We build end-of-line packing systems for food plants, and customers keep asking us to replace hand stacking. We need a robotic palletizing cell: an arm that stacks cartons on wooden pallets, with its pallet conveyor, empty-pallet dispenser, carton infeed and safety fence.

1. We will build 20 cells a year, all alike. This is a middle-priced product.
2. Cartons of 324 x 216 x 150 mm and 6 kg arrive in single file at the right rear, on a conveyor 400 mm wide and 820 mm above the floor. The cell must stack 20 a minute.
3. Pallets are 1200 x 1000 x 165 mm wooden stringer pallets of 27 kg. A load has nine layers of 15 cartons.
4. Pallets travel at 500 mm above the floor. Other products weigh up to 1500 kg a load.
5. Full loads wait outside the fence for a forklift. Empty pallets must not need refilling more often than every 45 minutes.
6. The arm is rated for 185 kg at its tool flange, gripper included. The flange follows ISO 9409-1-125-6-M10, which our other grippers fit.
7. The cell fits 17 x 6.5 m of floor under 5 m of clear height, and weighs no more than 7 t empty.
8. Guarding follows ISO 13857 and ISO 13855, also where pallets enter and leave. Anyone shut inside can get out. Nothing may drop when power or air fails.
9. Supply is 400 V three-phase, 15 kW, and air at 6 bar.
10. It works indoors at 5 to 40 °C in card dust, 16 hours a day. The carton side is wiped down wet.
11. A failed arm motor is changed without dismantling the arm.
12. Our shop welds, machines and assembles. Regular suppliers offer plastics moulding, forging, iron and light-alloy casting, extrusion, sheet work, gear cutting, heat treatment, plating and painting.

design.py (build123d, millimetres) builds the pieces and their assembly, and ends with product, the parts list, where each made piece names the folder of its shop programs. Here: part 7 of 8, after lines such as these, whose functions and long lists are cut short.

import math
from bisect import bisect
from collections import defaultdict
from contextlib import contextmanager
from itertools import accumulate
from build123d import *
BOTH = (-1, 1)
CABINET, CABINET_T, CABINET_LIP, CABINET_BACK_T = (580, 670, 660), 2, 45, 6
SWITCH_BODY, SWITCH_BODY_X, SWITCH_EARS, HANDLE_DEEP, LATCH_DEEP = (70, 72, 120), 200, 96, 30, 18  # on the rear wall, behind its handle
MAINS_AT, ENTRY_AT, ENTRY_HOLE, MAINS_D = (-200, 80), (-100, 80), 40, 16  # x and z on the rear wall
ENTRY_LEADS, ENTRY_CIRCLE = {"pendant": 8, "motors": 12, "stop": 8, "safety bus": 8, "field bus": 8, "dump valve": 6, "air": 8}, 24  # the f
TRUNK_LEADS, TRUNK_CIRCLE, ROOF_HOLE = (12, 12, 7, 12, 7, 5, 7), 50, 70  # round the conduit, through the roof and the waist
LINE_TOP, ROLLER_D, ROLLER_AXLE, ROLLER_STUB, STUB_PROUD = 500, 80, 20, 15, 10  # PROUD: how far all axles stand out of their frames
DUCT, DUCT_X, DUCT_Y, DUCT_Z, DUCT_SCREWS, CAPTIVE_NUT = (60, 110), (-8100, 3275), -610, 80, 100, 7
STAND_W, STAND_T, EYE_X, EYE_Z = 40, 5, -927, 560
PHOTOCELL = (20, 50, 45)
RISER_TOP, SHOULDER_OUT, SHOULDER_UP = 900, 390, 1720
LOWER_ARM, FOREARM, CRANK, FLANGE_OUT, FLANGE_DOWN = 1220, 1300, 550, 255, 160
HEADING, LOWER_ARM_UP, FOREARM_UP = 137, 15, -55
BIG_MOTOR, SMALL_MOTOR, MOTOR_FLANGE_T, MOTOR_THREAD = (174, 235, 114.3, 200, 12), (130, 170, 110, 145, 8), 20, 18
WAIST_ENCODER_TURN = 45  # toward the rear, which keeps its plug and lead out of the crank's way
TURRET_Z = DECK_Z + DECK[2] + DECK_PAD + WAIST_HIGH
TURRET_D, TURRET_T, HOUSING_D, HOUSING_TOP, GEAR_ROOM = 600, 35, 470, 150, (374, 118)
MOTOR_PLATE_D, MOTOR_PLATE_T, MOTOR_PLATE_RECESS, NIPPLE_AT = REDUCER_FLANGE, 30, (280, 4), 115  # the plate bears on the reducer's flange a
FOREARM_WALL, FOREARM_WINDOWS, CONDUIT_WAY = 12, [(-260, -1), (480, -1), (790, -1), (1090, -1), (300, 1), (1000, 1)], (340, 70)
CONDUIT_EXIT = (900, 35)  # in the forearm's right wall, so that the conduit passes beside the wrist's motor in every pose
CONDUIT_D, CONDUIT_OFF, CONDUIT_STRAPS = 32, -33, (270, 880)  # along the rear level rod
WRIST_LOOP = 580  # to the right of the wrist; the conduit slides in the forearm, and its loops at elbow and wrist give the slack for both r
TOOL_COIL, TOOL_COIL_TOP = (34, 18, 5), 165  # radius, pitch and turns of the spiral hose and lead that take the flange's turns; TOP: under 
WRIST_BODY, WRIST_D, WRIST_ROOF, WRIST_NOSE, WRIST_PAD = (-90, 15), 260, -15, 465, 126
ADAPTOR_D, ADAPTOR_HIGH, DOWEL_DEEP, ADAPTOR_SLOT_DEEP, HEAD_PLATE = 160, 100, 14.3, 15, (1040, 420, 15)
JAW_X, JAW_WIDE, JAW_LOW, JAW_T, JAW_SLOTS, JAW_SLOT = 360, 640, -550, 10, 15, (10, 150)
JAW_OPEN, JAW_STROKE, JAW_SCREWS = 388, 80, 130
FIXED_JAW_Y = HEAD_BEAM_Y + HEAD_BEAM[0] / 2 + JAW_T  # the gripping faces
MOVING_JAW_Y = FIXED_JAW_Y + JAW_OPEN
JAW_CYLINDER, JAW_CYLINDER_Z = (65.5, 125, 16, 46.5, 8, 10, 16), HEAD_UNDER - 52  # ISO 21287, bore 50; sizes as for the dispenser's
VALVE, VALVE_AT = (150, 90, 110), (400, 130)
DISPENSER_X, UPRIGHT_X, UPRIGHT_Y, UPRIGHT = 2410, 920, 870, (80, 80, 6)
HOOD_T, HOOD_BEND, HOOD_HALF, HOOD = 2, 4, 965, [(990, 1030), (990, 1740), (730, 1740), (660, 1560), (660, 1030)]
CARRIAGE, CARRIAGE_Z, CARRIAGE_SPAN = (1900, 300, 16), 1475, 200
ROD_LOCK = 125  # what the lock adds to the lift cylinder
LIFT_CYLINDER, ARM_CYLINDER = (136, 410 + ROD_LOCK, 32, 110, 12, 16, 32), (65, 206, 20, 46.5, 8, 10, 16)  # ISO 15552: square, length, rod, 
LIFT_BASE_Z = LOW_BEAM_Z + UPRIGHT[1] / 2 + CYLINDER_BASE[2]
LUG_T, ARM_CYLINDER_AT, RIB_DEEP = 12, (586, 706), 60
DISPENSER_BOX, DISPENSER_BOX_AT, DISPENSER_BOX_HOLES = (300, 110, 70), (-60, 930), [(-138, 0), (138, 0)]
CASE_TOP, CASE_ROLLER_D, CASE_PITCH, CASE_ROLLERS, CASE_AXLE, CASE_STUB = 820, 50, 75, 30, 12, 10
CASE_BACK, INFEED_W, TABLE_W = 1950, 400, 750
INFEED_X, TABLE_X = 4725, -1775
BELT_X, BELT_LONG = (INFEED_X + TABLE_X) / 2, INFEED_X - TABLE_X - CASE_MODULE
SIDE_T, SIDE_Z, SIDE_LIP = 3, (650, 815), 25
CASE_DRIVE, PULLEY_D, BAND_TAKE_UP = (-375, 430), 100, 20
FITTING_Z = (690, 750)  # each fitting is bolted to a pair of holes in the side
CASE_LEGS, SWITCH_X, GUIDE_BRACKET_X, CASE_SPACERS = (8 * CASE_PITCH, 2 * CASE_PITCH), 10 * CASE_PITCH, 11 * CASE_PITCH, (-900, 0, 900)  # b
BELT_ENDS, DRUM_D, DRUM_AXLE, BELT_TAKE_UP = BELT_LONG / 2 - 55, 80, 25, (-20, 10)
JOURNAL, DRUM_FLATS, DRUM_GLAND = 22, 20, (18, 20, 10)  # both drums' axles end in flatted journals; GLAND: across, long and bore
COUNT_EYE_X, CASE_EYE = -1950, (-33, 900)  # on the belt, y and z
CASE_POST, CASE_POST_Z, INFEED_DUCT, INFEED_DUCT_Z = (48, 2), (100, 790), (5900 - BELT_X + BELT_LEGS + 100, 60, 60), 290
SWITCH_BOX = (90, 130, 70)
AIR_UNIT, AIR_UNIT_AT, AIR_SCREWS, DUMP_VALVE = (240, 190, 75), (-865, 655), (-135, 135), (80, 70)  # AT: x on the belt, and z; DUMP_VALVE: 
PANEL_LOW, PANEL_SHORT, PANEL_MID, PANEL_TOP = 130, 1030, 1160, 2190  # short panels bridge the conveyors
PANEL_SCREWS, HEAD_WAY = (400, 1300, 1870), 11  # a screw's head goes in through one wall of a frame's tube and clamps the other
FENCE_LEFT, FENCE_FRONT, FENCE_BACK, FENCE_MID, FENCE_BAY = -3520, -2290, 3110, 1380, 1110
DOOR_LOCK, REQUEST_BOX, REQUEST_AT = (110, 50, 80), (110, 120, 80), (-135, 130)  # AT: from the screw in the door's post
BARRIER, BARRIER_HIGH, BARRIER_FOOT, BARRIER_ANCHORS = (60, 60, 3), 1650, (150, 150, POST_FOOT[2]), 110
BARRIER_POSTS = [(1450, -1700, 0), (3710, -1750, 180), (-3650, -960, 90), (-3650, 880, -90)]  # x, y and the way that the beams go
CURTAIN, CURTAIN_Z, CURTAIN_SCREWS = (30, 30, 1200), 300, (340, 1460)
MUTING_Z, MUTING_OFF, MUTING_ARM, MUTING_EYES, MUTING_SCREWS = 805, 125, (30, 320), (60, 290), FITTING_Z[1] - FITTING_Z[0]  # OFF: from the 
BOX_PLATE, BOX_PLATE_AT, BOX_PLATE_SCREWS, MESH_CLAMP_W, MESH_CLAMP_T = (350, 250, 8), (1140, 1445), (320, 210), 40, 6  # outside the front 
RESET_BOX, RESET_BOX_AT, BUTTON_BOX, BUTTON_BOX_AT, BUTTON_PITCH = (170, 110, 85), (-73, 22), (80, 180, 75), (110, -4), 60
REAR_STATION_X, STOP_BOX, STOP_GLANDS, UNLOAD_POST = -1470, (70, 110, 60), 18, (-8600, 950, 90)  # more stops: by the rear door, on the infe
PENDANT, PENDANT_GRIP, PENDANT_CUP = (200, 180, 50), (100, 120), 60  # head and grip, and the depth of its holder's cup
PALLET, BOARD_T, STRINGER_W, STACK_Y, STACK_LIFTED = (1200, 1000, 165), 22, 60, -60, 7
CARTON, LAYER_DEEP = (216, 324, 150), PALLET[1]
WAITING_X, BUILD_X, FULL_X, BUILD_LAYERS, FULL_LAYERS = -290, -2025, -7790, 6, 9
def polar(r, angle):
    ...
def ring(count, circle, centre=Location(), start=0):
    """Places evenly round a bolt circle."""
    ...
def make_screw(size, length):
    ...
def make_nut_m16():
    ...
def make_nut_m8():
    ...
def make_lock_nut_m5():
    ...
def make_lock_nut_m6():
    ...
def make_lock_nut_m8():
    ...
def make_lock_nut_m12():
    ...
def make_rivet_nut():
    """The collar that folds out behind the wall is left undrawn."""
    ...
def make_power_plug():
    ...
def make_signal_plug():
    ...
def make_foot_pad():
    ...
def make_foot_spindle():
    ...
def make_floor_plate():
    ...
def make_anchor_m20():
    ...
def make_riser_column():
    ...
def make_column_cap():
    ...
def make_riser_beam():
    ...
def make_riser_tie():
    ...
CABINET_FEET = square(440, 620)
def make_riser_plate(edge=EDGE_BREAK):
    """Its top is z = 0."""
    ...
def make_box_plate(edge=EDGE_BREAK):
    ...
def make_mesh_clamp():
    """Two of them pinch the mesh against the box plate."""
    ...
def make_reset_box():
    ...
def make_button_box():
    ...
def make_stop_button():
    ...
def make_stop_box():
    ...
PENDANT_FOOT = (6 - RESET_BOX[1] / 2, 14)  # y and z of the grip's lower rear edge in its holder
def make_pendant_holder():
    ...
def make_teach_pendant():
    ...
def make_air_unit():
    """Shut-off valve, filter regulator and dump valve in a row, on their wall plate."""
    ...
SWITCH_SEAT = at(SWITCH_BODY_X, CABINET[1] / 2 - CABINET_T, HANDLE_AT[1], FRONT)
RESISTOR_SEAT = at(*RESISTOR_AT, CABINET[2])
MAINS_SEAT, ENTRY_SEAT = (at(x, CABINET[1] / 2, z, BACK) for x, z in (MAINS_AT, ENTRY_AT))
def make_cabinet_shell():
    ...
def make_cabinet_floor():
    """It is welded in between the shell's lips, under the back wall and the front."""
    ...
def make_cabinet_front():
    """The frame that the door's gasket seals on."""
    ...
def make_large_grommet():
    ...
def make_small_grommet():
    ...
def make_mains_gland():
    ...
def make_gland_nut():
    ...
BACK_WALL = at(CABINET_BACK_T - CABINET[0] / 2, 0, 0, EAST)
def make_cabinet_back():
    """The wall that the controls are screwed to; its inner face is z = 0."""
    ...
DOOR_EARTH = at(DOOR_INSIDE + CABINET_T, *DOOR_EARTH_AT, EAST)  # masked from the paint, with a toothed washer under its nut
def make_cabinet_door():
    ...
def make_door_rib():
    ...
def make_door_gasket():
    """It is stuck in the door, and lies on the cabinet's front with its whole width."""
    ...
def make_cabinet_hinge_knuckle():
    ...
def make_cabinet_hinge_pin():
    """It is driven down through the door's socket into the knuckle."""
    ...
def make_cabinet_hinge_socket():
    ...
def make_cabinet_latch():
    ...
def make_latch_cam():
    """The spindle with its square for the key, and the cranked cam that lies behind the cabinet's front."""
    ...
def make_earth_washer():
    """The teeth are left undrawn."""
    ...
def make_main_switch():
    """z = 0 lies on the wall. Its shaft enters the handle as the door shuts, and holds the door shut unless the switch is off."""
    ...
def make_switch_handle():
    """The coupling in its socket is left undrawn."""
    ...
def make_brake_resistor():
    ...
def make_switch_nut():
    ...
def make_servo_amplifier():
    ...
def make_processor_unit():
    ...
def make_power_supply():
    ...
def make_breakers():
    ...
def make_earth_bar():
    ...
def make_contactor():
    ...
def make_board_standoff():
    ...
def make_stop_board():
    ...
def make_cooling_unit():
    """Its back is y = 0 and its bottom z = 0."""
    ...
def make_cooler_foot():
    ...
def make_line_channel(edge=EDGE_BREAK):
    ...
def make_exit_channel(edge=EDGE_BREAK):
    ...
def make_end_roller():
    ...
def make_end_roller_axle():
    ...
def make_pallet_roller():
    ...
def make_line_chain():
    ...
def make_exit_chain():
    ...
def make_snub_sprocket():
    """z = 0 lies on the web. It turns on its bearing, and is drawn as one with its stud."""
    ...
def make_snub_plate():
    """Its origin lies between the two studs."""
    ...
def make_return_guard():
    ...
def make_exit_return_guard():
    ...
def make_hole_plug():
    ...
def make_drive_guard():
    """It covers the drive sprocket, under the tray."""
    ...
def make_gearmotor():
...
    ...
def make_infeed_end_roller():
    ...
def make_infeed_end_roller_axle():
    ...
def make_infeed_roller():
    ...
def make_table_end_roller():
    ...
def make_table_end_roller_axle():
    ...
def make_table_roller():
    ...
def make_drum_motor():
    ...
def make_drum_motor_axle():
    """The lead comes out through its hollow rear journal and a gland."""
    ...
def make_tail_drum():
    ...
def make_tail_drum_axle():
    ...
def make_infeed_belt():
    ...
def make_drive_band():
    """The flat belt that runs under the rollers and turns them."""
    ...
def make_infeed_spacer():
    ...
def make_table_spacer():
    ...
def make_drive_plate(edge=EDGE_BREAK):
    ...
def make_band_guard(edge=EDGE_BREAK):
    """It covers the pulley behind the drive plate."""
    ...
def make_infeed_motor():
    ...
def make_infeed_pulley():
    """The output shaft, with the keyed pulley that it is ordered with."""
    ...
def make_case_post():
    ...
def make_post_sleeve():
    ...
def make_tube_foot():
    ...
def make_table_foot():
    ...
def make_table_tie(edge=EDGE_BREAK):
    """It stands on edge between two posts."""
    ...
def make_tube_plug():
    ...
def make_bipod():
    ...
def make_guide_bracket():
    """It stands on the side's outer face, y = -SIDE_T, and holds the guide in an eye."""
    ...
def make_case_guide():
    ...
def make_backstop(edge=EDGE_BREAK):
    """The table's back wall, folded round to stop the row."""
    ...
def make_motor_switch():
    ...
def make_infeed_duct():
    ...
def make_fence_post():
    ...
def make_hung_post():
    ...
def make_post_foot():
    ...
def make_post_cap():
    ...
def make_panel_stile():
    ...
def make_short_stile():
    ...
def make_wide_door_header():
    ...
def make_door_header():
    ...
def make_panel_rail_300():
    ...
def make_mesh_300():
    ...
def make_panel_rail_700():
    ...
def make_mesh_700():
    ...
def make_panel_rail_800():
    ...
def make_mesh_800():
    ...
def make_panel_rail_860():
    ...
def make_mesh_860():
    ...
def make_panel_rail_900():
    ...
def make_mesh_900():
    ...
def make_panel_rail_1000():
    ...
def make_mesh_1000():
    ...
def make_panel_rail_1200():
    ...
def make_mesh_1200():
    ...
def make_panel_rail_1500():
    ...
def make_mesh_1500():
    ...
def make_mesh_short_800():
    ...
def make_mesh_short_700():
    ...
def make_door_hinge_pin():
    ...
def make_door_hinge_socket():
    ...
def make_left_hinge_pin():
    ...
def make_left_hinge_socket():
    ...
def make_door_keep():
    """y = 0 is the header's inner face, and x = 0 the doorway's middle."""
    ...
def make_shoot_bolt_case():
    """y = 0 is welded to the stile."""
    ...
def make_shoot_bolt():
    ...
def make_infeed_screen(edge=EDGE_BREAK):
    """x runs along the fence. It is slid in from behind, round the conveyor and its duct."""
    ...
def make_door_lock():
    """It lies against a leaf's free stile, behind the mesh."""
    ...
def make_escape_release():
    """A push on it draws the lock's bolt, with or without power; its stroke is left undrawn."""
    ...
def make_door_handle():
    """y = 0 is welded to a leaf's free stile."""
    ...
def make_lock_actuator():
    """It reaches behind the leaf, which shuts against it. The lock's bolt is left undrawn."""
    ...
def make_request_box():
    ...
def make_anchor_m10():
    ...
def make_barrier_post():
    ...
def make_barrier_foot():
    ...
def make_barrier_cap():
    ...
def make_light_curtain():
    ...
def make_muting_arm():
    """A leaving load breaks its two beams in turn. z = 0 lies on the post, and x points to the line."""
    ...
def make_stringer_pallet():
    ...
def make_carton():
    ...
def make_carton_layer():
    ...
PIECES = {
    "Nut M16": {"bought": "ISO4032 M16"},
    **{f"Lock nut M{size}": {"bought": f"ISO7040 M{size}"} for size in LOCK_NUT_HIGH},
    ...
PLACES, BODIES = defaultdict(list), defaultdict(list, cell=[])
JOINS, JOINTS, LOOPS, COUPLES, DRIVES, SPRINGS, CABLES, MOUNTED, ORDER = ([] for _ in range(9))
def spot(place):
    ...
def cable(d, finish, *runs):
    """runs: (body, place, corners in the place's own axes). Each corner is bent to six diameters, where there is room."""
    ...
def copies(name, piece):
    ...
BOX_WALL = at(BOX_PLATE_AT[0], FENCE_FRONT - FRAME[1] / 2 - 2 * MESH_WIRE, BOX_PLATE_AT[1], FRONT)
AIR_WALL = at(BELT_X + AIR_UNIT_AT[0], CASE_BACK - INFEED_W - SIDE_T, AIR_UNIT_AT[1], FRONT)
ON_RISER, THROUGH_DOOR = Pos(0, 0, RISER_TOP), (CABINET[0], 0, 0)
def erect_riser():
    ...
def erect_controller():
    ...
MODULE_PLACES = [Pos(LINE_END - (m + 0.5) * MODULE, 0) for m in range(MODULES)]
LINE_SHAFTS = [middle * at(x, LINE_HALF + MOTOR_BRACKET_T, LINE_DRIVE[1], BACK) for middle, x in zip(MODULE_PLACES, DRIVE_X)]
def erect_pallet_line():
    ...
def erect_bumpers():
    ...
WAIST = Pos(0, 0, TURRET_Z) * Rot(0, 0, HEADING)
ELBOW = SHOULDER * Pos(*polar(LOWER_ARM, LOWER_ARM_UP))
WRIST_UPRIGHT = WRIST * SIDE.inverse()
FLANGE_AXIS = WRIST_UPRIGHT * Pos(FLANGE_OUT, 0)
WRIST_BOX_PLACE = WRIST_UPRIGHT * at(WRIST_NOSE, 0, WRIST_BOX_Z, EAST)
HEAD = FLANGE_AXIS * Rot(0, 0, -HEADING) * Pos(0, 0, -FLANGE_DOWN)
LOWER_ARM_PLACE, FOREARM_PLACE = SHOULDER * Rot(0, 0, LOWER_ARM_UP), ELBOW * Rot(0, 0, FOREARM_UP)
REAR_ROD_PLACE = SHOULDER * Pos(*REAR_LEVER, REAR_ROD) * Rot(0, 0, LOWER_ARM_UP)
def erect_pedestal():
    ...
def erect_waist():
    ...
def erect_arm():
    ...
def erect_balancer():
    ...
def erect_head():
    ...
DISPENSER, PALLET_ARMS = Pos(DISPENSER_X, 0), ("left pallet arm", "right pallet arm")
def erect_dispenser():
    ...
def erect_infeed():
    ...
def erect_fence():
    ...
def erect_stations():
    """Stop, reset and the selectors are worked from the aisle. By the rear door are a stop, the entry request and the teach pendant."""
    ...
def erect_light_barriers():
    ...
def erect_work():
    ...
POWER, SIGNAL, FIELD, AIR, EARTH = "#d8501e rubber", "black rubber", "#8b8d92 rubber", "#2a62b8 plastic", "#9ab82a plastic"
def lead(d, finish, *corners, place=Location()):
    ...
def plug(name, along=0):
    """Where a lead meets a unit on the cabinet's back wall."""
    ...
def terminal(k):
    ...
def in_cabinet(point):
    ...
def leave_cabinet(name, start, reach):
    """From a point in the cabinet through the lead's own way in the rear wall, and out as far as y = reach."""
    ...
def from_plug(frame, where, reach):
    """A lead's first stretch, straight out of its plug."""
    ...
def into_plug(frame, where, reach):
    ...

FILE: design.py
def erect_cabinet_wiring():
    on_wall = lambda place: tuple((BACK_WALL.inverse() * place).position)
    wall, (supply, load) = ON_RISER * BACK_WALL, (SWITCH_SEAT * Pos(-SWITCH_BODY[0] / 2, s * 18, SWITCH_BODY[2] / 2 + 10) for s in BOTH)
    switch = on_wall(load)
    jumpers = [(10, plug("Breakers", -80), plug(0, -10)), (6, plug("Breakers", 80), plug("Power supply", 30)), (10, plug(1, 20), plug("Breakers", -40)), (10, plug(0, 10), plug(1, -10)), (10, plug(1, 10), plug("Servo amplifier", -110)), (6, plug("Processor unit", -40), plug("Servo amplifier", 110)),
               (5, plug("Power supply", -30), plug("Processor unit", 40)), (5, plug("Power supply", 0), terminal(0)), (5, terminal(3), plug(0, 0)), (5, terminal(3), plug(1, 0)),
               (5, terminal(4), plug("Servo amplifier", 95)), (5, terminal(5), plug("Processor unit", 20)), (5, terminal(1), plug("Processor unit", -10)),
               (5, terminal(2), plug("Processor unit", 0)), (5, plug(0, 18), plug("Processor unit", -20)), (5, plug(1, -18), plug("Processor unit", -30))]
    for k, (d, a, b) in enumerate(jumpers):
        deep = max(a[2], b[2]) + 40 + 3 * k
        lead(d, SIGNAL, a, (*a[:2], deep), (*b[:2], deep), b, place=wall)
    feed, cooler = plug("Breakers", 0), plug("Breakers", 40)
    lead(10, SIGNAL, switch, (*switch[:2], 330), (*feed[:2], 280), feed, place=wall)
    lead(6, SIGNAL, cooler, (*cooler[:2], 330), (-250, 230, 312), (-CABINET[1] / 2, 230, 312), place=wall)
    riser, core = on_wall(CABINET_FEET[3] * Pos(0, 0, CABINET_T + 8)), plug("Earth bar", 50)
    for k, end in enumerate((plug("Servo amplifier", 120), plug("Power supply", 42), riser)):
        start, deep = plug("Earth bar", 25 * k - 50), 300 + 30 * k
        lead(5, EARTH, start, (*start[:2], deep), (end[0], max(end[1], 60), deep + 40), end, place=wall)
    start, stud = plug("Earth bar", 25), DOOR_EARTH * Pos(0, 0, -16)
    cable(5, EARTH, ("cell", wall, [start, (*start[:2], 120)]), ("cell", ON_RISER, [(100, -60, 50), (120, -140, 260)]), ("cabinet door", ON_RISER * stud, [(0, 0, -70), (0, 0, 0)]))  # its loop lets the door swing
    chopper = in_cabinet(plug("Servo amplifier", -95))
    lead(8, SIGNAL, chopper, (chopper[0] + 110, *chopper[1:]), *(tuple((ON_RISER * RESISTOR_SEAT * Pos(0, 0, z)).position) for z in (-120, 0)))
    lead(5, EARTH, core, (*core[:2], 70), on_wall(MAINS_SEAT * Pos(0, 0, -40)), on_wall(MAINS_SEAT), place=wall)  # the mains cable's own earth core
    cable(MAINS_D, SIGNAL, ("cell", Location(), [(200, FENCE_BACK + 200, 8), (200, 1400, 8), (-200, 1400, 8), (-200, 1100, 300), (-200, 1100, 980)]),
          ("cell", ON_RISER, [(-200, 200, 80), (20, 200, 80), (20, *tuple(supply.position)[1:]), tuple(supply.position)]))


def erect_arm_cables():
    def trunk(k, finish, along, *runs):
        """From the amplifier, through the cabinet's roof and the hollow waist. k: its way in the grommet; the conduit has the middle."""
        d, (x, y, _) = (CONDUIT_D, (0, 0, 0)) if k is None else (TRUNK_LEADS[k], ring(len(TRUNK_LEADS), TRUNK_CIRCLE)[k].position)
        a = plug("Servo amplifier", along)
        cable(d, finish, ("cell", ON_RISER * BACK_WALL, [a]), ("cell", ON_RISER, [(a[2] - 270 + 4 * d, *a[:2]), (x + 2 * d + 40, y, 430), (x, y, 560), (x, y, 800)]),
              ("turret", Pos(0, 0, TURRET_Z), [(x, y, -150), (x, y, 205 + 1.5 * d)]), *runs)

    power, encoder = power_socket(BIG_MOTOR), encoder_socket(BIG_MOTOR)
    motor = WAIST * Pos(*WAIST_MOTOR_AT, HOUSING_TOP)
    trunk(0, SIGNAL, -80, ("turret", WAIST, [(-125, -100, 215), (-125, -325, 180)]), ("turret", *into_plug(motor, power, 55)))
    trunk(6, POWER, -60, ("turret", WAIST, [(-92, -118, 240)]), ("turret", *into_plug(motor * Rot(0, 0, WAIST_ENCODER_TURN), encoder, 36)))
    for face, ways, k in ((CHEEK_FACES[0], [(-100, 60, 205), (-100, 250, 150), (200, 250, 150)], 3), (CHEEK_FACES[1], [(118, -100, 240), (122, -340, 230)], 1)):
        motor, s = WAIST * face * Pos(0, 0, MOTOR_PLATE_T), 1 if k == 3 else -1
        trunk(k, SIGNAL, -20 * s - 10, ("turret", WAIST, ways), ("turret", motor, [(0, -250, 28)]), ("turret", *into_plug(motor, power, 53)))
        behind = [(115 * s, y, encoder[0].position.Z) for y in (-260, 140)]
        trunk(k + 1, SIGNAL, 50 + 10 * s, ("turret", WAIST, [(a, b, z + 14) for a, b, z in ways]), ("turret", motor, behind), ("turret", *into_plug(motor, encoder, 55)))
    x, y, z = BATTERY_AT[0], BATTERY_BOX[2] / 2 - TOWER_BOSS[0] - 5, BATTERY_AT[1] + BATTERY_BOX[1] / 2
    trunk(5, SIGNAL, 75, ("turret", WAIST, [(-90, 70, 230), (-90, y, z + 40), (x, y, z + 40), (x, y, z)]))
    box, top, right = WRIST_NOSE + 28, WRIST_BOX_Z + WRIST_BOX[1] / 2, -WRIST_BOX[0] / 2
    trunk(None, FIELD, 20, ("turret", WAIST, [(-210, 140, 250), (-190, 430, 260), (-30, 460, 580), (10, 440, 620)]),
          ("rear level rod", REAR_ROD_PLACE, [(CONDUIT_STRAPS[0] - 150, 0, CONDUIT_OFF), (CONDUIT_STRAPS[1] + 130, 0, CONDUIT_OFF), (1100, 60, -90)]),
          ("elbow plate", ELBOW, [(-160, 220, -490), (40, 40, -450)]),
          ("forearm", FOREARM_PLACE, [(300, 60, -80), (CONDUIT_WAY[0] + 20, CONDUIT_WAY[1] + 10, -40), (CONDUIT_EXIT[0] - 60, CONDUIT_EXIT[1], 0), (CONDUIT_EXIT[0] + 15, CONDUIT_EXIT[1], 65)]),
          ("wrist", WRIST_UPRIGHT, [(260, -WRIST_LOOP, 210), (450, 60 - WRIST_LOOP, 250), (box, 0, top + 235), (box, 0, top + 24)]))
    motor, level = WRIST_UPRIGHT * Pos(*WRIST_MOTOR_AT, WRIST_BODY[1]), WRIST_BODY[1] + SMALL_MOTOR[1]
    cable(10, POWER, ("wrist", WRIST_UPRIGHT, [(box, right, 55), (box, -125, 55), (WRIST_MOTOR_AT[0] + 70, -125, 42)]), ("wrist", *into_plug(motor, power_socket(SMALL_MOTOR), 43)))
    cable(7, POWER, ("wrist", WRIST_UPRIGHT, [(box + 15, right, 35), (box + 15, -135, 35), (box - 20, -135, level + 27)]), ("wrist", *into_plug(motor, encoder_socket(SMALL_MOTOR), 50)))
    radius, pitch, turns = TOOL_COIL
    starts = (from_plug(WRIST_BOX_PLACE, TOOL_SOCKET, 35), (WRIST_UPRIGHT, [(box, right, 10), (box, -180, 10)]))
    dives = ([(31, 20, 50), (12, 19, 28)], [(22, 26, 62), (-2, 22, 37)])  # from the coil's last turn into the pipe
    for d, finish, k, start, dive in zip((7, 8), (SIGNAL, AIR), BOTH, starts, dives):
        coil = [(*polar(radius, 60 * n), TOOL_COIL_TOP + k * pitch / 4 - pitch * n / 6) for n in range(6 * turns + 1)]
        fork = (0, 6 * k, -60)  # where it branches to the two valves
        cable(d, finish, ("wrist", *start), ("wrist", FLANGE_AXIS, [(box - FLANGE_OUT, 10 * k - 190, coil[0][2]), (radius, 10 * k - 190, coil[0][2]), *coil, *dive, (0, 6 * k, 10), (0, 6 * k, -60)]), ("flange", HEAD, [fork]))
        for s in BOTH:
            y, valve = 9 * k, HEAD * Pos(s * VALVE_AT[0], VALVE_AT[1], -ADAPTOR_HIGH)
            port = into_plug(valve, VALVE_SOCKET, 45) if k < 0 else (valve, [(-s * (VALVE[0] / 2 + x), 20, 10) for x in (50, 0)])
            cable(d, finish, ("flange", HEAD, [fork, (6 * s, y, -170), (200 * s, 30 + y, -170), (200 * s, 30 + y, -45)]), ("flange", *port))
    for s in BOTH:
        for k in BOTH:
            port, z = FIXED_JAW_Y + JAW_CYLINDER[1] / 2 + 45 * k, JAW_CYLINDER_Z + 6 * k
            cable(8, AIR, ("flange", HEAD, [(s * (VALVE_AT[0] + 20 * k), VALVE_AT[1] - VALVE[1] / 2, -90), (s * (VALVE_AT[0] + 20 * k), 20 + 25 * k, -70), (225 * s, 20 + 25 * k, -60),
                                           (225 * s, 20 + 25 * k, z), (225 * s, port, z), (s * (JAW_X - JAW_CYLINDER[0] / 2), port, z)]))

def erect_field_cables():
    terminals = [(shaft * Pos(-185, 0, 142)).position for shaft in LINE_SHAFTS]
    x, y, z = terminals[1]
    for d, start in ((12, plug("Breakers", -60)), (6, plug("Processor unit", 30))):  # the field cable, and the 24 V and bus cores in its sheath
        lead(d, FIELD, *leave_cabinet("motors", start, 790), (x, y, 600), (x, y, z + 40))
    bus = leave_cabinet("field bus", plug("Processor unit", 48), 770)
    lead(8, FIELD, *bus, (bus[-1][0], 770, DUCT_Z), (bus[-1][0], DUCT_Y + DUCT[0], DUCT_Z))
    for a, b in zip(terminals[1:], terminals):  # from motor to motor, inside the back channel
        lead(12, FIELD, (a.X + 45, y, z), (a.X + 300, y, z), (a.X + 420, 790, 340), (a.X + 560, 700, 340), (b.X - 560, 700, 340), (b.X - 400, 790, 340), (b.X - 260, y, z), (b.X - 45, y, z))
    back = CASE_BACK + SIDE_T
    table, infeed = ((x + CASE_DRIVE[0], CASE_BACK - wide - 148, CASE_DRIVE[1] + 120) for x, wide in ((TABLE_X, TABLE_W), (INFEED_X, INFEED_W)))
    drum, duct = (BELT_X - BELT_ENDS, CASE_BACK + JOURNAL + DRUM_GLAND[1] - 10, DRUM_Z), CASE_BACK - INFEED_W + INFEED_DUCT[1] / 2
    switch = (INFEED_X - SWITCH_X, CASE_BACK - INFEED_W - 40, sum(FITTING_Z) / 2 - SWITCH_BOX[1] / 2)
    lead(10, FIELD, (terminals[2].X, y, z + 40), (terminals[2].X, y, 620), (table[0] + 20, table[1], 620), (table[0] + 20, *table[1:]))
    lead(10, FIELD, (table[0] - 20, *table[1:]), (table[0] - 20, table[1], 600), (drum[0], table[1], 600), (drum[0], back + 130, 600), (drum[0], back + 130, drum[2]), drum)
    lead(10, FIELD, (terminals[1].X - 20, y, z - 40), (terminals[1].X - 20, y, 60), (-700, y - 20, 60), (-800, duct, INFEED_DUCT_Z), (6000, duct, INFEED_DUCT_Z), (6000, switch[1] - 60, INFEED_DUCT_Z),
         (switch[0] - 20, switch[1] - 60, INFEED_DUCT_Z), (switch[0] - 20, switch[1], 500), (switch[0] - 20, *switch[1:]))
    lead(10, FIELD, (switch[0] + 20, *switch[1:]), (switch[0] + 20, switch[1], 580), (infeed[0] - 150, infeed[1], 520), (infeed[0] - 45, infeed[1], 520))

    # The front stop button has a cable of its own, with both channels in one sheath; the safety bus runs from one device to the next
    curtains = [[tuple((Pos(x, y) * Rot(0, 0, heading) * Pos(*p)).position) for p in ((20, 90, 36), (20, 90, CURTAIN_Z + 80), (BARRIER[0] / 2 + 15, CURTAIN[1] / 2, CURTAIN_Z + 80))] for x, y, heading in BARRIER_POSTS]
    floor = lambda *spots: [(x, y, 36) for x, y in spots]

    def up_to_box(k, where, size, x=0):
        """Up beside the corner post, out through the mesh above the middle rail, and into a box's gland."""
        gland = tuple((BOX_WALL * Pos(where[0] + x, where[1] - size[1] / 2 - 25, BOX_PLATE[2] + 40)).position)
        way, z = BOX_PLATE_AT[0] + BOX_PLATE_SCREWS[0] / 2, PANEL_MID + 30 + 14 * k
        return [*floor((way - 14 * k, -1700), (way - 14 * k, FENCE_FRONT + 60)), (way - 14 * k, FENCE_FRONT + 60, z - 100), (way, FENCE_FRONT + 60, z), (way, gland[1] - 20, z), (*gland[:2], z), gland]

    stop, reset = (BUTTON_BOX_AT, BUTTON_BOX), (RESET_BOX_AT, RESET_BOX, 40)
    for k, name, d, start, box in ((0, "stop", 8, terminal(1), stop), (0, "stop", 5, terminal(2), stop), (1, "safety bus", 8, plug("Processor unit", 55), reset)):
        x, y = -560 - 14 * k, 680 + 14 * k
        lead(d, FIELD, *leave_cabinet(name, start, y), (x, y, 885), (x, -1000, 885), *floor((x, -1000), (x, -1200 - 14 * k), (1300 - 14 * k, -1200 - 14 * k)), *up_to_box(k, *box))
    onward = up_to_box(2, RESET_BOX_AT, RESET_BOX, -40)
    lead(6, SIGNAL, *onward[::-1], *floor((onward[0][0], -1610)), *curtains[0])
    lead(6, SIGNAL, *onward[::-1], *floor((onward[0][0], -1240), (-3740, -1220)), *curtains[2])
    for arm in PLACES["Muting arm"]:
        x, y, _ = (arm * Pos(MUTING_OFF, 0, 20)).position
        bar, z = (arm * Pos(BARRIER[0] / 2 + CURTAIN[0] / 2, 0, CURTAIN[1] / 2 - BARRIER[0] / 2)).position, MUTING_Z - 120
        lead(5, SIGNAL, (x, y, MUTING_Z - MUTING_ARM[0] / 2), (x, y, z), (x, bar.Y, z), (bar.X, bar.Y, z))
    lead(6, SIGNAL, *curtains[0][::-1], *floor((1470, -1050), (1470, -900)), (1600, -500, 10), (3180, -500, 10), (3560, -640, 10), *floor((3560, -1840)), *curtains[1])
    lead(6, SIGNAL, *curtains[2][::-1], (-3740, -700, 10), (-3740, 700, 10), (-3560, 700, 10), *curtains[3])
    for middle in MODULE_PLACES:
        x, y, z = (middle * Pos(EYE_X, 0) * EYE_FACE * Pos(0, 30, 20)).position
        drop = max(x - 120, DUCT_X[0] + 30)
        lead(5, FIELD, (x + math.copysign(10, drop - x), y, z), (drop, y, z), (drop, -775, z), (drop, -775, DUCT_Z + 100), (drop, DUCT_Y + 30, DUCT_Z + 100), (drop, DUCT_Y + 30, DUCT_Z + DUCT[1] / 2))
    for x, wide in ((TABLE_X - SWITCH_X, TABLE_W), (BELT_X + COUNT_EYE_X, INFEED_W)):
        y, z = CASE_BACK - wide + CASE_EYE[0] + 20, CASE_EYE[1] + 30
        lead(5, FIELD, (x + 10, y, z), (x + 70, y, z), (x + 70, y - 30, 630), (table[0] - 70, table[1], 630) if x < table[0] else (table[0] + 70, table[1] - 20, 640), (table[0] + math.copysign(35, x - table[0]), *table[1:]))
    request = (FENCE_LEFT + 800 + REQUEST_AT[0], FENCE_FRONT - 65, PANEL_SCREWS[1] + REQUEST_AT[1] - REQUEST_BOX[1] / 2)
    rail = [(x, y, PANEL_LOW + 12) for x, y in ((FENCE_LEFT + 40, -1080), (FENCE_LEFT + 40, FENCE_FRONT + 40), (request[0] - 150, FENCE_FRONT + 40))]
    lead(14, "#c4c7d0 plastic", *curtains[2][::-1], *floor((-3740, -1060), (FENCE_LEFT + 40, -1000)), *rail, *floor((request[0], FENCE_FRONT + 40), request[:2]), request)  # along the panels' lowest rails

    def from_floor(box, x, y, z):
        """Straight up to a place on a box."""
        end = tuple((box * Pos(x, y, z)).position)
        return [*floor(end[:2]), end]

    inside, infeed_stop, unloading = ([from_floor(box, s * STOP_GLANDS, -STOP_BOX[1] / 2 - 20, 25) for s in BOTH] for box in PLACES["Stop box"])
    rear, aisle = from_floor(PLACES["Button box"][1], 0, -BUTTON_BOX[1] / 2 - 25, 40), CASE_BACK + 100
    lead(6, SIGNAL, *curtains[3][::-1], *floor((-3590, 1080), (UNLOAD_POST[0] + 200, 1080), (unloading[1][0][0], 1080)), *unloading[1])
    lead(6, SIGNAL, *curtains[3][::-1], *floor((-3440, 860), (-3440, 2900), (rear[0][0], 2900)), *rear)
    lead(6, SIGNAL, *rear[::-1], *floor((rear[0][0], 2880), (inside[1][0][0], 2880)), *inside[1])
    lead(6, SIGNAL, *inside[0][::-1], *floor((inside[0][0][0], aisle), (infeed_stop[1][0][0], aisle)), *infeed_stop[1])
    way = leave_cabinet("pendant", plug("Processor unit", 10), 1090)  # its slack is left undrawn
    pendant = from_floor(PLACES["Teach pendant"][0], 25 - PENDANT[0] / 2, PENDANT_FOOT[0] + PENDANT_GRIP[1], PENDANT_FOOT[1] + PENDANT[2] / 2)
    lead(ENTRY_LEADS["pendant"], SIGNAL, *way, *floor(way[-1][:2], (way[-1][0], 1380), (pendant[0][0], 1380)), *pendant)
    for lock, hinge in zip(PLACES["Door lock"], [j for j in JOINTS if j["name"].startswith("door") and "after" not in j]):
        (x, y, z), post = (lock * Pos(DOOR_LOCK[0], 0)).position, hinge["at"][0]
        inside, ways = y - math.copysign(70, y), [(post, 1100), (-3440, 1100), (-3440, 860)] if y > 0 else [(post, -1240), (-3740, -1240)]
        cable(6, SIGNAL, (hinge["name"], Location(), [(x, y, z), (post + math.copysign(200, x - post), y - math.copysign(30, y), z)]),
              ("cell", Location(), [(post, inside, 1000), *floor((post, inside), *ways), *curtains[2 + (y > 0)]]))
    valves = (DISPENSER_X + DISPENSER_BOX_AT[0], DISPENSER_BOX_AT[1] + DISPENSER_BOX[1] / 2, HOOD[1][1] + 30)
    behind = lambda dx: [(valves[0] + dx, *valves[1:]), (valves[0] + dx, 1040, valves[2]), (valves[0] + dx, 1040, 960)]
    lead(8, FIELD, *behind(-90), (terminals[0].X, 1040, 400), (terminals[0].X, terminals[0].Y, 400), (terminals[0].X, terminals[0].Y, terminals[0].Z + 40))
    eye = tuple((DISPENSER * STACK_EYE_FACE * Pos(PHOTOCELL[0] / 2, 30, 20)).position)
    lead(5, FIELD, eye, (eye[0], HOOD[-1][0] - 30, eye[2]), (eye[0], HOOD[-1][0] - 30, valves[2]), (eye[0], DISPENSER_BOX_AT[1], valves[2]), (valves[0] + DISPENSER_BOX[0] / 2, DISPENSER_BOX_AT[1], valves[2]))

    # Air: from the shop's main through the service unit to the dispenser, and to the arm's conduit in the cabinet
    inlet, outlet = (tuple((AIR_WALL * Pos(s * AIR_UNIT[0] / 2, 0, AIR_UNIT[2] / 2)).position) for s in BOTH)
    y, z = inlet[1:]
    lead(12, AIR, (inlet[0] - 120, FENCE_BACK + 200, 6), (inlet[0] - 120, y, 6), (inlet[0] - 120, y, z), inlet)
    lead(10, AIR, outlet, (outlet[0] + 100, y, z), (outlet[0] + 100, y, 70), (outlet[0] + 100, 1040, 70), (valves[0] - 50, 1040, 70), *behind(-50)[::-1])
    coils = tuple((AIR_WALL * Pos(DUMP_VALVE[0] + 17, DUMP_VALVE[1], AIR_UNIT[2] / 2)).position)
    for k, (name, finish, start, *end) in enumerate((("air", AIR, plug("Servo amplifier", 30), (outlet[0] + 70, y, z), outlet),
                                                      ("dump valve", SIGNAL, terminal(3), (outlet[0] + 50, y, coils[2] + 50), (*coils[:2], coils[2] + 50), coils))):
        way = leave_cabinet(name, start, 1060 + 14 * k)
        lead(ENTRY_LEADS[name], finish, *way, *floor(way[-1][:2], (way[-1][0], 1300 + 14 * k), (end[0][0], 1300 + 14 * k), end[0][:2]), *end)
    for k, z in enumerate(LIFT_BASE_Z + port for port in (30, LIFT_CYLINDER[1] - ROD_LOCK - 30, LIFT_CYLINDER[1] - ROD_LOCK + 30)):  # up, down and the lock
        lead(10, AIR, *behind(20 + 25 * k)[:2], (valves[0] + 20 + 25 * k, 1040, z), (valves[0] + 20 + 25 * k, UPRIGHT_Y + LIFT_CYLINDER[0] / 2, z))
    for s in BOTH:
        for k, along in enumerate((30, ARM_CYLINDER[1] - 30)):
            x = DISPENSER_X + s * (ARM_CYLINDER_AT[0] - along)
            cable(8, AIR, ("cell", Location(), [*behind(s * (110 + 20 * k)), (x, 900, 900)]), ("lift", Location(), [(x, ARM_CYLINDER_AT[1], 1150), (x, ARM_CYLINDER_AT[1], CARRIAGE_Z - ARM_CYLINDER[0] / 2)]))


def head_at(x, y, z, turn=0):
    out, up = math.hypot(x, y) - SHOULDER_OUT - FLANGE_OUT, z + FLANGE_DOWN - RISER_TOP - SHOULDER_UP
    span = math.hypot(out, up)
    lower = math.degrees(math.atan2(up, out) + math.acos((LOWER_ARM ** 2 + span ** 2 - FOREARM ** 2) / (2 * LOWER_ARM * span)))
    elbow, waist = polar(LOWER_ARM, lower), math.degrees(math.atan2(y, x)) % 360 - HEADING
    fore = math.degrees(math.atan2(up - elbow[1], out - elbow[0]))
    return {"waist": round(waist, 1), "shoulder": round(lower - LOWER_ARM_UP, 1), "crank": round(fore - FOREARM_UP, 1), "flange": round(turn - waist, 1)}


def cycle():
    """A row is picked from the table and set on the load, while the dispenser lowers its stack."""
    pick, load_top = (HEAD.position.X, CASE_BACK - 25 - MOVING_JAW_Y), LINE_TOP + PALLET[2] + (BUILD_LAYERS + 1) * CARTON[2]
    jaws, clear = lambda shut: {"left jaw": shut, "right jaw": shut}, load_top - JAW_LOW + 250
    moves = [(head_at(*pick, HEAD.position.Z), 0.2), (head_at(*pick, CASE_TOP - JAW_LOW + 30), 0.7), (jaws(JAW_STROKE), 0.4), (head_at(*pick, clear), 1), ({**head_at(BUILD_X, STACK_Y, clear, 90), "lift": -60}, 1.3),
             (head_at(BUILD_X, STACK_Y, load_top - JAW_LOW + 70, 90), 0.5), (jaws(0), 0.4), (head_at(BUILD_X, STACK_Y, clear, 90), 0.4), ({**head_at(*pick, clear), "lift": 0}, 1.2)]
    return [{"move": move, "seconds": seconds} for move, seconds in moves]


if __name__ == "__main__":
    erect_riser()
    erect_controller()
    erect_pallet_line()
    erect_bumpers()
    erect_pedestal()
    erect_waist()
    erect_arm()
    erect_balancer()
    erect_head()
    erect_dispenser()
    erect_infeed()
    erect_fence()
    erect_light_barriers()
    erect_stations()
    erect_work()
    erect_cabinet_wiring()
    erect_arm_cables()
    erect_field_cables()
    assembly = Compound(children=[
        *copies("Floor plate", make_floor_plate()),  # Floor plate
        *copies("Riser column", make_riser_column()),  # Riser column
        *copies("Column cap", make_column_cap()),  # Column cap
        *copies("Riser tie", make_riser_tie()),  # Riser tie
        *copies("Riser beam", make_riser_beam()),  # Riser beam
        *copies("Riser plate", make_riser_plate()),  # Riser plate
        *copies("Anchor M20", make_anchor_m20()),  # Anchor M20
        *copies("Cabinet shell", make_cabinet_shell()),  # Cabinet shell
        *copies("Cabinet floor", make_cabinet_floor()),  # Cabinet floor
        *copies("Cabinet back", make_cabinet_back()),  # Cabinet back
        *copies("Cabinet front", make_cabinet_front()),  # Cabinet front
        *copies("Cabinet hinge knuckle", make_cabinet_hinge_knuckle()),  # Cabinet hinge knuckle
        *copies("Brake resistor", make_brake_resistor()),  # Brake resistor
        *copies("Screw M5x20", make_screw(5, 20)),  # Screw M5x20
        *copies("Lock nut M5", make_lock_nut_m5()),  # Lock nut M5
        *copies("Large grommet", make_large_grommet()),  # Large grommet
        *copies("Small grommet", make_small_grommet()),  # Small grommet
        *copies("Mains gland", make_mains_gland()),  # Mains gland
        *copies("Gland nut", make_gland_nut()),  # Gland nut
        *copies("Screw M8x16", make_screw(8, 16)),  # Screw M8x16
        *copies("Cooler foot", make_cooler_foot()),  # Cooler foot
        *copies("Cooling unit", make_cooling_unit()),  # Cooling unit
        *copies("Servo amplifier", make_servo_amplifier()),  # Servo amplifier
        *copies("Screw M5x10", make_screw(5, 10)),  # Screw M5x10
        *copies("Processor unit", make_processor_unit()),  # Processor unit
        *copies("Power supply", make_power_supply()),  # Power supply
        *copies("Breakers", make_breakers()),  # Breakers
        *copies("Earth bar", make_earth_bar()),  # Earth bar
        *copies("Contactor", make_contactor()),  # Contactor
        *copies("Board standoff", make_board_standoff()),  # Board standoff
        *copies("Stop board", make_stop_board()),  # Stop board
        *copies("Screw M3x6", make_screw(3, 6)),  # Screw M3x6
        *copies("Main switch", make_main_switch()),  # Main switch
        *copies("Screw M6x16", make_screw(6, 16)),  # Screw M6x16
        *copies("Lock nut M6", make_lock_nut_m6()),  # Lock nut M6
        *copies("Latch cam", make_latch_cam()),  # Latch cam
        *copies("Cabinet door", make_cabinet_door()),  # Cabinet door
        *copies("Door rib", make_door_rib()),  # Door rib
        *copies("Cabinet hinge socket", make_cabinet_hinge_socket()),  # Cabinet hinge socket
        *copies("Door gasket", make_door_gasket()),  # Door gasket
        *copies("Switch handle", make_switch_handle()),  # Switch handle
        *copies("Cabinet latch", make_cabinet_latch()),  # Cabinet latch
        *copies("Switch nut", make_switch_nut()),  # Switch nut
        *copies("Earth washer", make_earth_washer()),  # Earth washer
        *copies("Cabinet hinge pin", make_cabinet_hinge_pin()),  # Cabinet hinge pin
        *copies("Line chain", make_line_chain()),  # Line chain
        *copies("Line channel", make_line_channel()),  # Line channel
        *copies("Motor bracket", make_motor_bracket()),  # Motor bracket
        *copies("Screw M8x12", make_screw(8, 12)),  # Screw M8x12
        *copies("Gearmotor", make_gearmotor()),  # Gearmotor
        *copies("Gearmotor sprocket", make_gearmotor_sprocket()),  # Gearmotor sprocket
        *copies("Screw M8x20", make_screw(8, 20)),  # Screw M8x20
        *copies("Pallet roller", make_pallet_roller()),  # Pallet roller
        *copies("End roller", make_end_roller()),  # End roller
        *copies("End roller axle", make_end_roller_axle()),  # End roller axle
        *copies("Snub sprocket", make_snub_sprocket()),  # Snub sprocket
        *copies("Snub plate", make_snub_plate()),  # Snub plate
        *copies("Return guard", make_return_guard()),  # Return guard
        *copies("Rivet nut", make_rivet_nut()),  # Rivet nut
        *copies("Drive guard", make_drive_guard()),  # Drive guard
        *copies("Screw M6x10", make_screw(6, 10)),  # Screw M6x10
        *copies("Chain guard", make_chain_guard()),  # Chain guard
        *copies("Hold down", make_hold_down()),  # Hold down
        *copies("Lock nut M8", make_lock_nut_m8()),  # Lock nut M8
        *copies("Line tie", make_line_tie()),  # Line tie
        *copies("Line leg", make_line_leg()),  # Line leg
        *copies("Nut M16", make_nut_m16()),  # Nut M16
        *copies("Foot pad", make_foot_pad()),  # Foot pad
        *copies("Foot spindle", make_foot_spindle()),  # Foot spindle
        *copies("Pallet guide", make_pallet_guide()),  # Pallet guide
        *copies("Guide arm", make_guide_arm()),  # Guide arm
        *copies("Photocell stand", make_photocell_stand()),  # Photocell stand
        *copies("Photocell", make_photocell()),  # Photocell
        *copies("Screw M5x12", make_screw(5, 12)),  # Screw M5x12
        *copies("Guide mouth", make_guide_mouth()),  # Guide mouth
        *copies("Exit chain", make_exit_chain()),  # Exit chain
        *copies("Exit channel", make_exit_channel()),  # Exit channel
        *copies("Exit return guard", make_exit_return_guard()),  # Exit return guard
        *copies("Fishplate", make_fishplate()),  # Fishplate
        *copies("End plate", make_end_plate()),  # End plate
        *copies("Chain cap", make_chain_cap()),  # Chain cap
        *copies("Hole plug", make_hole_plug()),  # Hole plug
        *copies("Duct hanger", make_duct_hanger()),  # Duct hanger
        *copies("Line duct", make_line_duct()),  # Line duct
        *copies("Screw M6x12", make_screw(6, 12)),  # Screw M6x12
        *copies("Bumper base", make_bumper_base()),  # Bumper base
        *copies("Bumper leg", make_bumper_leg()),  # Bumper leg
        *copies("Anchor M12", make_anchor_m12()),  # Anchor M12
        *copies("Bumper beam", make_bumper_beam()),  # Bumper beam
        *copies("Screw M12x30", make_screw(12, 30)),  # Screw M12x30
        *copies("Lock nut M12", make_lock_nut_m12()),  # Lock nut M12
        *copies("Dowel pin", make_dowel_pin()),  # Dowel pin
        *copies("Pedestal leg", make_pedestal_leg()),  # Pedestal leg
        *copies("Screw M20x55", make_screw(20, 55)),  # Screw M20x55
        *copies("Pedestal top", make_pedestal_top()),  # Pedestal top
        *copies("Screw M16x80", make_screw(16, 80)),  # Screw M16x80
        *copies("Zeroing post", make_zeroing_post()),  # Zeroing post
        *copies("Screw M16x130", make_screw(16, 130)),  # Screw M16x130
        *copies("Waist reducer case", make_waist_reducer_case()),  # Waist reducer case
        *copies("Waist reducer carrier", make_waist_reducer_carrier()),  # Waist reducer carrier
        *copies("Waist reducer input", make_waist_reducer_input()),  # Waist reducer input
        *copies("Vent plug", make_vent_plug()),  # Vent plug
        *copies("Waist pipe O ring", make_waist_pipe_o_ring()),  # Waist pipe O ring
        *copies("Waist O ring", make_waist_o_ring()),  # Waist O ring
        *copies("Screw M12x80", make_screw(12, 80)),  # Screw M12x80
        *copies("Waist gear", make_waist_gear()),  # Waist gear
        *copies("Screw M6x35", make_screw(6, 35)),  # Screw M6x35
        *copies("Turret", make_turret()),  # Turret
        *copies("Screw M12x120", make_screw(12, 120)),  # Screw M12x120
        *copies("Waist pipe", make_waist_pipe()),  # Waist pipe
        *copies("Grease nipple", make_grease_nipple()),  # Grease nipple
        *copies("Screw M12x20", make_screw(12, 20)),  # Screw M12x20
        *copies("Arm motor stator", make_arm_motor_stator()),  # Arm motor stator
        *copies("Arm motor rotor", make_arm_motor_rotor()),  # Arm motor rotor
        *copies("Arm motor brake", make_arm_motor_brake()),  # Arm motor brake
        *copies("Arm motor encoder", make_arm_motor_encoder()),  # Arm motor encoder
        *copies("Shaft key", make_shaft_key()),  # Shaft key
        *copies("Arm motor O ring", make_arm_motor_o_ring()),  # Arm motor O ring
        *copies("Pinion", make_pinion()),  # Pinion
        *copies("Pinion washer", make_pinion_washer()),  # Pinion washer
        *copies("Screw M8x25", make_screw(8, 25)),  # Screw M8x25
        *copies("Screw M12x35", make_screw(12, 35)),  # Screw M12x35
        *copies("Power plug", make_power_plug()),  # Power plug
        *copies("Signal plug", make_signal_plug()),  # Signal plug
        *copies("Battery box", make_battery_box()),  # Battery box
        *copies("Screw M6x20", make_screw(6, 20)),  # Screw M6x20
        *copies("Lower arm", make_lower_arm()),  # Lower arm
        *copies("Arm reducer case", make_arm_reducer_case()),  # Arm reducer case
        *copies("Arm reducer carrier", make_arm_reducer_carrier()),  # Arm reducer carrier
        *copies("Arm reducer input", make_arm_reducer_input()),  # Arm reducer input
        *copies("Carrier O ring", make_carrier_o_ring()),  # Carrier O ring
        *copies("Screw M16x120", make_screw(16, 120)),  # Screw M16x120
        *copies("Flange O ring", make_flange_o_ring()),  # Flange O ring
        *copies("Motor plate", make_motor_plate()),  # Motor plate
        *copies("Crank", make_crank()),  # Crank
        *copies("Forearm", make_forearm()),  # Forearm
        *copies("Large bearing cup", make_large_bearing_cup()),  # Large bearing cup
        *copies("Large bearing cone", make_large_bearing_cone()),  # Large bearing cone
        *copies("Large seal", make_large_seal()),  # Large seal
        *copies("Arm cone spacer", make_arm_cone_spacer()),  # Arm cone spacer
        *copies("Elbow shaft", make_elbow_shaft()),  # Elbow shaft
        *copies("Elbow spacer", make_elbow_spacer()),  # Elbow spacer
        *copies("Elbow plate", make_elbow_plate()),  # Elbow plate
        *copies("Elbow cap", make_elbow_cap()),  # Elbow cap
        *copies("Screw M16x45", make_screw(16, 45)),  # Screw M16x45
        *copies("Drive rod", make_drive_rod()),  # Drive rod
        *copies("Rod cone spacer", make_rod_cone_spacer()),  # Rod cone spacer
        *copies("Rod pin", make_rod_pin()),  # Rod pin
        *copies("Rod sleeve", make_rod_sleeve()),  # Rod sleeve
        *copies("Wrist", make_wrist()),  # Wrist
        *copies("Wrist pin", make_wrist_pin()),  # Wrist pin
        *copies("Wrist sleeve", make_wrist_sleeve()),  # Wrist sleeve
        *copies("Wrist reducer case", make_wrist_reducer_case()),  # Wrist reducer case
        *copies("Wrist reducer carrier", make_wrist_reducer_carrier()),  # Wrist reducer carrier
        *copies("Wrist reducer input", make_wrist_reducer_input()),  # Wrist reducer input
        *copies("Wrist O ring", make_wrist_o_ring()),  # Wrist O ring
        *copies("Wrist gear", make_wrist_gear()),  # Wrist gear
        *copies("Screw M10x40", make_screw(10, 40)),  # Screw M10x40
        *copies("Wrist pipe", make_wrist_pipe()),  # Wrist pipe
        *copies("Wrist pipe seal", make_wrist_pipe_seal()),  # Wrist pipe seal
        *copies("Wrist motor stator", make_wrist_motor_stator()),  # Wrist motor stator
        *copies("Wrist motor rotor", make_wrist_motor_rotor()),  # Wrist motor rotor
        *copies("Wrist motor brake", make_wrist_motor_brake()),  # Wrist motor brake
        *copies("Wrist motor encoder", make_wrist_motor_encoder()),  # Wrist motor encoder
        *copies("Wrist motor O ring", make_wrist_motor_o_ring()),  # Wrist motor O ring
        *copies("Screw M8x35", make_screw(8, 35)),  # Screw M8x35
        *copies("Tool flange", make_tool_flange()),  # Tool flange
        *copies("Screw M10x30", make_screw(10, 30)),  # Screw M10x30
        *copies("Wrist box", make_wrist_box()),  # Wrist box
        *copies("Rear level rod", make_rear_level_rod()),  # Rear level rod
        *copies("Small bearing cup", make_small_bearing_cup()),  # Small bearing cup
        *copies("Small bearing cone", make_small_bearing_cone()),  # Small bearing cone
        *copies("Small seal", make_small_seal()),  # Small seal
        *copies("Link cone spacer", make_link_cone_spacer()),  # Link cone spacer
        *copies("Link spacer", make_link_spacer()),  # Link spacer
        *copies("Link pin", make_link_pin()),  # Link pin
        *copies("Link cap", make_link_cap()),  # Link cap
        *copies("Screw M16x40", make_screw(16, 40)),  # Screw M16x40
        *copies("Front level rod", make_front_level_rod()),  # Front level rod
        *copies("Conduit strap", make_conduit_strap()),  # Conduit strap
        *copies("Balancer eye", make_balancer_eye()),  # Balancer eye
        *copies("Balancer head", make_balancer_head()),  # Balancer head
        *copies("Balancer barrel", make_balancer_barrel()),  # Balancer barrel
        *copies("Screw M8x40", make_screw(8, 40)),  # Screw M8x40
        *copies("Balancer rod", make_balancer_rod()),  # Balancer rod
        *copies("Balancer piston", make_balancer_piston()),  # Balancer piston
        *copies("Wear band", make_wear_band()),  # Wear band
        *copies("Screw M20x65", make_screw(20, 65)),  # Screw M20x65
        *copies("Balancer spring", make_balancer_spring()),  # Balancer spring
        *copies("Balancer gland", make_balancer_gland()),  # Balancer gland
        *copies("Balancer bush", make_balancer_bush()),  # Balancer bush
        *copies("Rod wiper", make_rod_wiper()),  # Rod wiper
        *copies("Breather", make_breather()),  # Breather
        *copies("Screw M16x35", make_screw(16, 35)),  # Screw M16x35
        *copies("Balancer stud", make_balancer_stud()),  # Balancer stud
        *copies("Head adaptor", make_head_adaptor()),  # Head adaptor
        *copies("Head plate", make_head_plate()),  # Head plate
        *copies("Head beam", make_head_beam()),  # Head beam
        *copies("Screw M10x35", make_screw(10, 35)),  # Screw M10x35
        *copies("Fixed jaw", make_fixed_jaw()),  # Fixed jaw

        *copies("Arm block", make_arm_block()),  # Arm block
        *copies("Arm rail", make_arm_rail()),  # Arm rail
        *copies("Screw M6x25", make_screw(6, 25)),  # Screw M6x25
        *copies("Jaw cylinder", make_jaw_cylinder()),  # Jaw cylinder
        *copies("Jaw cylinder rod", make_jaw_cylinder_rod()),  # Jaw cylinder rod
        *copies("Screw M8x70", make_screw(8, 70)),  # Screw M8x70
        *copies("Jaw carriage", make_jaw_carriage()),  # Jaw carriage
        *copies("Screw M6x65", make_screw(6, 65)),  # Screw M6x65
        *copies("Moving jaw", make_moving_jaw()),  # Moving jaw
        *copies("Screw M10x150", make_screw(10, 150)),  # Screw M10x150
        *copies("Valve block", make_valve_block()),  # Valve block
        *copies("Screw M10x130", make_screw(10, 130)),  # Screw M10x130
        *copies("Outrigger", make_outrigger()),  # Outrigger
        *copies("Upright", make_upright()),  # Upright
        *copies("Outrigger cap", make_outrigger_cap()),  # Outrigger cap
        *copies("Heel", make_heel()),  # Heel
        *copies("Heel plate", make_heel_plate()),  # Heel plate
        *copies("Cross beam", make_cross_beam()),  # Cross beam
        *copies("Cylinder base", make_cylinder_base()),  # Cylinder base
        *copies("Stop stay", make_stop_stay()),  # Stop stay
        *copies("Stack stop", make_stack_stop()),  # Stack stop
        *copies("Stop cap", make_stop_cap()),  # Stop cap
        *copies("Stack eye bracket", make_stack_eye_bracket()),  # Stack eye bracket
        *copies("Lift cylinder", make_lift_cylinder()),  # Lift cylinder
        *copies("Lift cylinder rod", make_lift_cylinder_rod()),  # Lift cylinder rod
        *copies("Lift block", make_lift_block()),  # Lift block
        *copies("Lift rail", make_lift_rail()),  # Lift rail
        *copies("Carriage plate", make_carriage_plate()),  # Carriage plate
        *copies("Lift lug", make_lift_lug()),  # Lift lug
        *copies("Cylinder lug", make_cylinder_lug()),  # Cylinder lug
        *copies("Spreading cylinder", make_spreading_cylinder()),  # Spreading cylinder
        *copies("Spreading cylinder rod", make_spreading_cylinder_rod()),  # Spreading cylinder rod
        *copies("Slider", make_slider()),  # Slider
        *copies("Pallet arm", make_pallet_arm()),  # Pallet arm
        *copies("Slider rib", make_slider_rib()),  # Slider rib
        *copies("Pallet arm cap", make_pallet_arm_cap()),  # Pallet arm cap
        *copies("Pallet finger", make_pallet_finger()),  # Pallet finger
        *copies("Screw M10x25", make_screw(10, 25)),  # Screw M10x25
        *copies("Hood", make_hood()),  # Hood
        *copies("Hood back", make_hood_back()),  # Hood back
        *copies("Hood side", make_hood_side()),  # Hood side
        *copies("Dispenser box", make_dispenser_box()),  # Dispenser box
        *copies("Table tie", make_table_tie()),  # Table tie
        *copies("Case post", make_case_post()),  # Case post
        *copies("Post sleeve", make_post_sleeve()),  # Post sleeve
        *copies("Tube plug", make_tube_plug()),  # Tube plug
        *copies("Table foot", make_table_foot()),  # Table foot
        *copies("Anchor M10", make_anchor_m10()),  # Anchor M10
        *copies("Drive band", make_drive_band()),  # Drive band
        *copies("Infeed pulley", make_infeed_pulley()),  # Infeed pulley
        *copies("Roller side", make_roller_side()),  # Roller side
        *copies("Side cover", make_side_cover()),  # Side cover
        *copies("Table roller", make_table_roller()),  # Table roller
        *copies("Table end roller", make_table_end_roller()),  # Table end roller
        *copies("Table end roller axle", make_table_end_roller_axle()),  # Table end roller axle
        *copies("Table spacer", make_table_spacer()),  # Table spacer
        *copies("Drive plate", make_drive_plate()),  # Drive plate
        *copies("Knob", make_knob()),  # Knob
        *copies("Infeed motor", make_infeed_motor()),  # Infeed motor
        *copies("Band guard", make_band_guard()),  # Band guard
        *copies("Screw M6x60", make_screw(6, 60)),  # Screw M6x60
        *copies("Backstop", make_backstop()),  # Backstop
        *copies("Case eye stand", make_case_eye_stand()),  # Case eye stand
        *copies("Belt side", make_belt_side()),  # Belt side
        *copies("Drum motor axle", make_drum_motor_axle()),  # Drum motor axle
        *copies("Drum motor", make_drum_motor()),  # Drum motor
        *copies("Tail drum", make_tail_drum()),  # Tail drum
        *copies("Tail drum axle", make_tail_drum_axle()),  # Tail drum axle
        *copies("Belt bed", make_belt_bed()),  # Belt bed
        *copies("Infeed belt", make_infeed_belt()),  # Infeed belt
        *copies("Infeed spacer", make_infeed_spacer()),  # Infeed spacer
        *copies("Drum holder", make_drum_holder()),  # Drum holder
        *copies("Jack block", make_jack_block()),  # Jack block
        *copies("Jack screw", make_jack_screw()),  # Jack screw
        *copies("Nut M8", make_nut_m8()),  # Nut M8
        *copies("Tube foot", make_tube_foot()),  # Tube foot
        *copies("Infeed roller", make_infeed_roller()),  # Infeed roller
        *copies("Infeed end roller", make_infeed_end_roller()),  # Infeed end roller
        *copies("Infeed end roller axle", make_infeed_end_roller_axle()),  # Infeed end roller axle
        *copies("Bipod", make_bipod()),  # Bipod
        *copies("Joint plate", make_joint_plate()),  # Joint plate
        *copies("Motor switch", make_motor_switch()),  # Motor switch
        *copies("Infeed duct", make_infeed_duct()),  # Infeed duct
        *copies("Screw M6x55", make_screw(6, 55)),  # Screw M6x55
        *copies("Guide bracket", make_guide_bracket()),  # Guide bracket
        *copies("Case guide", make_case_guide()),  # Case guide
        *copies("Air unit", make_air_unit()),  # Air unit
        *copies("Stop box", make_stop_box()),  # Stop box
        *copies("Stop button", make_stop_button()),  # Stop button
        *copies("Tail pan", make_tail_pan()),  # Tail pan
        *copies("Roller pan", make_roller_pan()),  # Roller pan
        *copies("Post foot", make_post_foot()),  # Post foot
        *copies("Fence post", make_fence_post()),  # Fence post
        *copies("Post cap", make_post_cap()),  # Post cap
        *copies("Panel stile", make_panel_stile()),  # Panel stile
        *copies("Panel rail 800", make_panel_rail_800()),  # Panel rail 800
        *copies("Mesh 800", make_mesh_800()),  # Mesh 800
        *copies("Wide door header", make_wide_door_header()),  # Wide door header
        *copies("Screw M6x8", make_screw(6, 8)),  # Screw M6x8
        *copies("Door hinge pin", make_door_hinge_pin()),  # Door hinge pin
        *copies("Left hinge pin", make_left_hinge_pin()),  # Left hinge pin
        *copies("Panel rail 900", make_panel_rail_900()),  # Panel rail 900
        *copies("Mesh 900", make_mesh_900()),  # Mesh 900
        *copies("Door handle", make_door_handle()),  # Door handle
        *copies("Door lock", make_door_lock()),  # Door lock
        *copies("Escape release", make_escape_release()),  # Escape release
        *copies("Door hinge socket", make_door_hinge_socket()),  # Door hinge socket
        *copies("Shoot bolt case", make_shoot_bolt_case()),  # Shoot bolt case
        *copies("Shoot bolt", make_shoot_bolt()),  # Shoot bolt
        *copies("Left hinge socket", make_left_hinge_socket()),  # Left hinge socket
        *copies("Door keep", make_door_keep()),  # Door keep
        *copies("Lock actuator", make_lock_actuator()),  # Lock actuator
        *copies("Request box", make_request_box()),  # Request box
        *copies("Panel rail 1500", make_panel_rail_1500()),  # Panel rail 1500
        *copies("Mesh 1500", make_mesh_1500()),  # Mesh 1500
        *copies("Short stile", make_short_stile()),  # Short stile
        *copies("Mesh short 800", make_mesh_short_800()),  # Mesh short 800
        *copies("Hung post", make_hung_post()),  # Hung post
        *copies("Panel rail 300", make_panel_rail_300()),  # Panel rail 300
        *copies("Mesh 300", make_mesh_300()),  # Mesh 300
        *copies("Panel rail 700", make_panel_rail_700()),  # Panel rail 700
        *copies("Mesh 700", make_mesh_700()),  # Mesh 700
        *copies("Panel rail 1200", make_panel_rail_1200()),  # Panel rail 1200
        *copies("Mesh 1200", make_mesh_1200()),  # Mesh 1200
        *copies("Panel rail 1000", make_panel_rail_1000()),  # Panel rail 1000
        *copies("Mesh 1000", make_mesh_1000()),  # Mesh 1000
        *copies("Door header", make_door_header()),  # Door header
        *copies("Panel rail 860", make_panel_rail_860()),  # Panel rail 860
        *copies("Mesh 860", make_mesh_860()),  # Mesh 860
        *copies("Mesh short 700", make_mesh_short_700()),  # Mesh short 700
        *copies("Infeed screen", make_infeed_screen()),  # Infeed screen
        *copies("Barrier foot", make_barrier_foot()),  # Barrier foot
        *copies("Barrier post", make_barrier_post()),  # Barrier post
        *copies("Barrier cap", make_barrier_cap()),  # Barrier cap
        *copies("Light curtain", make_light_curtain()),  # Light curtain
        *copies("Screw M6x45", make_screw(6, 45)),  # Screw M6x45
        *copies("Muting arm", make_muting_arm()),  # Muting arm
        *copies("Box plate", make_box_plate()),  # Box plate
        *copies("Mesh clamp", make_mesh_clamp()),  # Mesh clamp
        *copies("Reset box", make_reset_box()),  # Reset box
        *copies("Button box", make_button_box()),  # Button box
        *copies("Pendant holder", make_pendant_holder()),  # Pendant holder
        *copies("Teach pendant", make_teach_pendant()),  # Teach pendant
        *copies("Stringer pallet", make_stringer_pallet()),  # Stringer pallet
        *copies("Carton layer", make_carton_layer()),  # Carton layer
        *copies("Carton", make_carton()),  # Carton
    ])

    product = {
        "name": "Robotic palletizing cell",
        "yearly": 20,
        "pieces": {name: PIECES[name] for name in PLACES},
        "bodies": BODIES,
        "joins": JOINS,
        "joints": JOINTS,
        "loops": LOOPS,
        "couples": COUPLES,
        "drives": DRIVES,
        "springs": SPRINGS,
        "tools": [{"on": "Tool flange-1", "at": spot(HEAD), "payload_kg": 185}],  # the arm's rating, which takes in the head's own mass
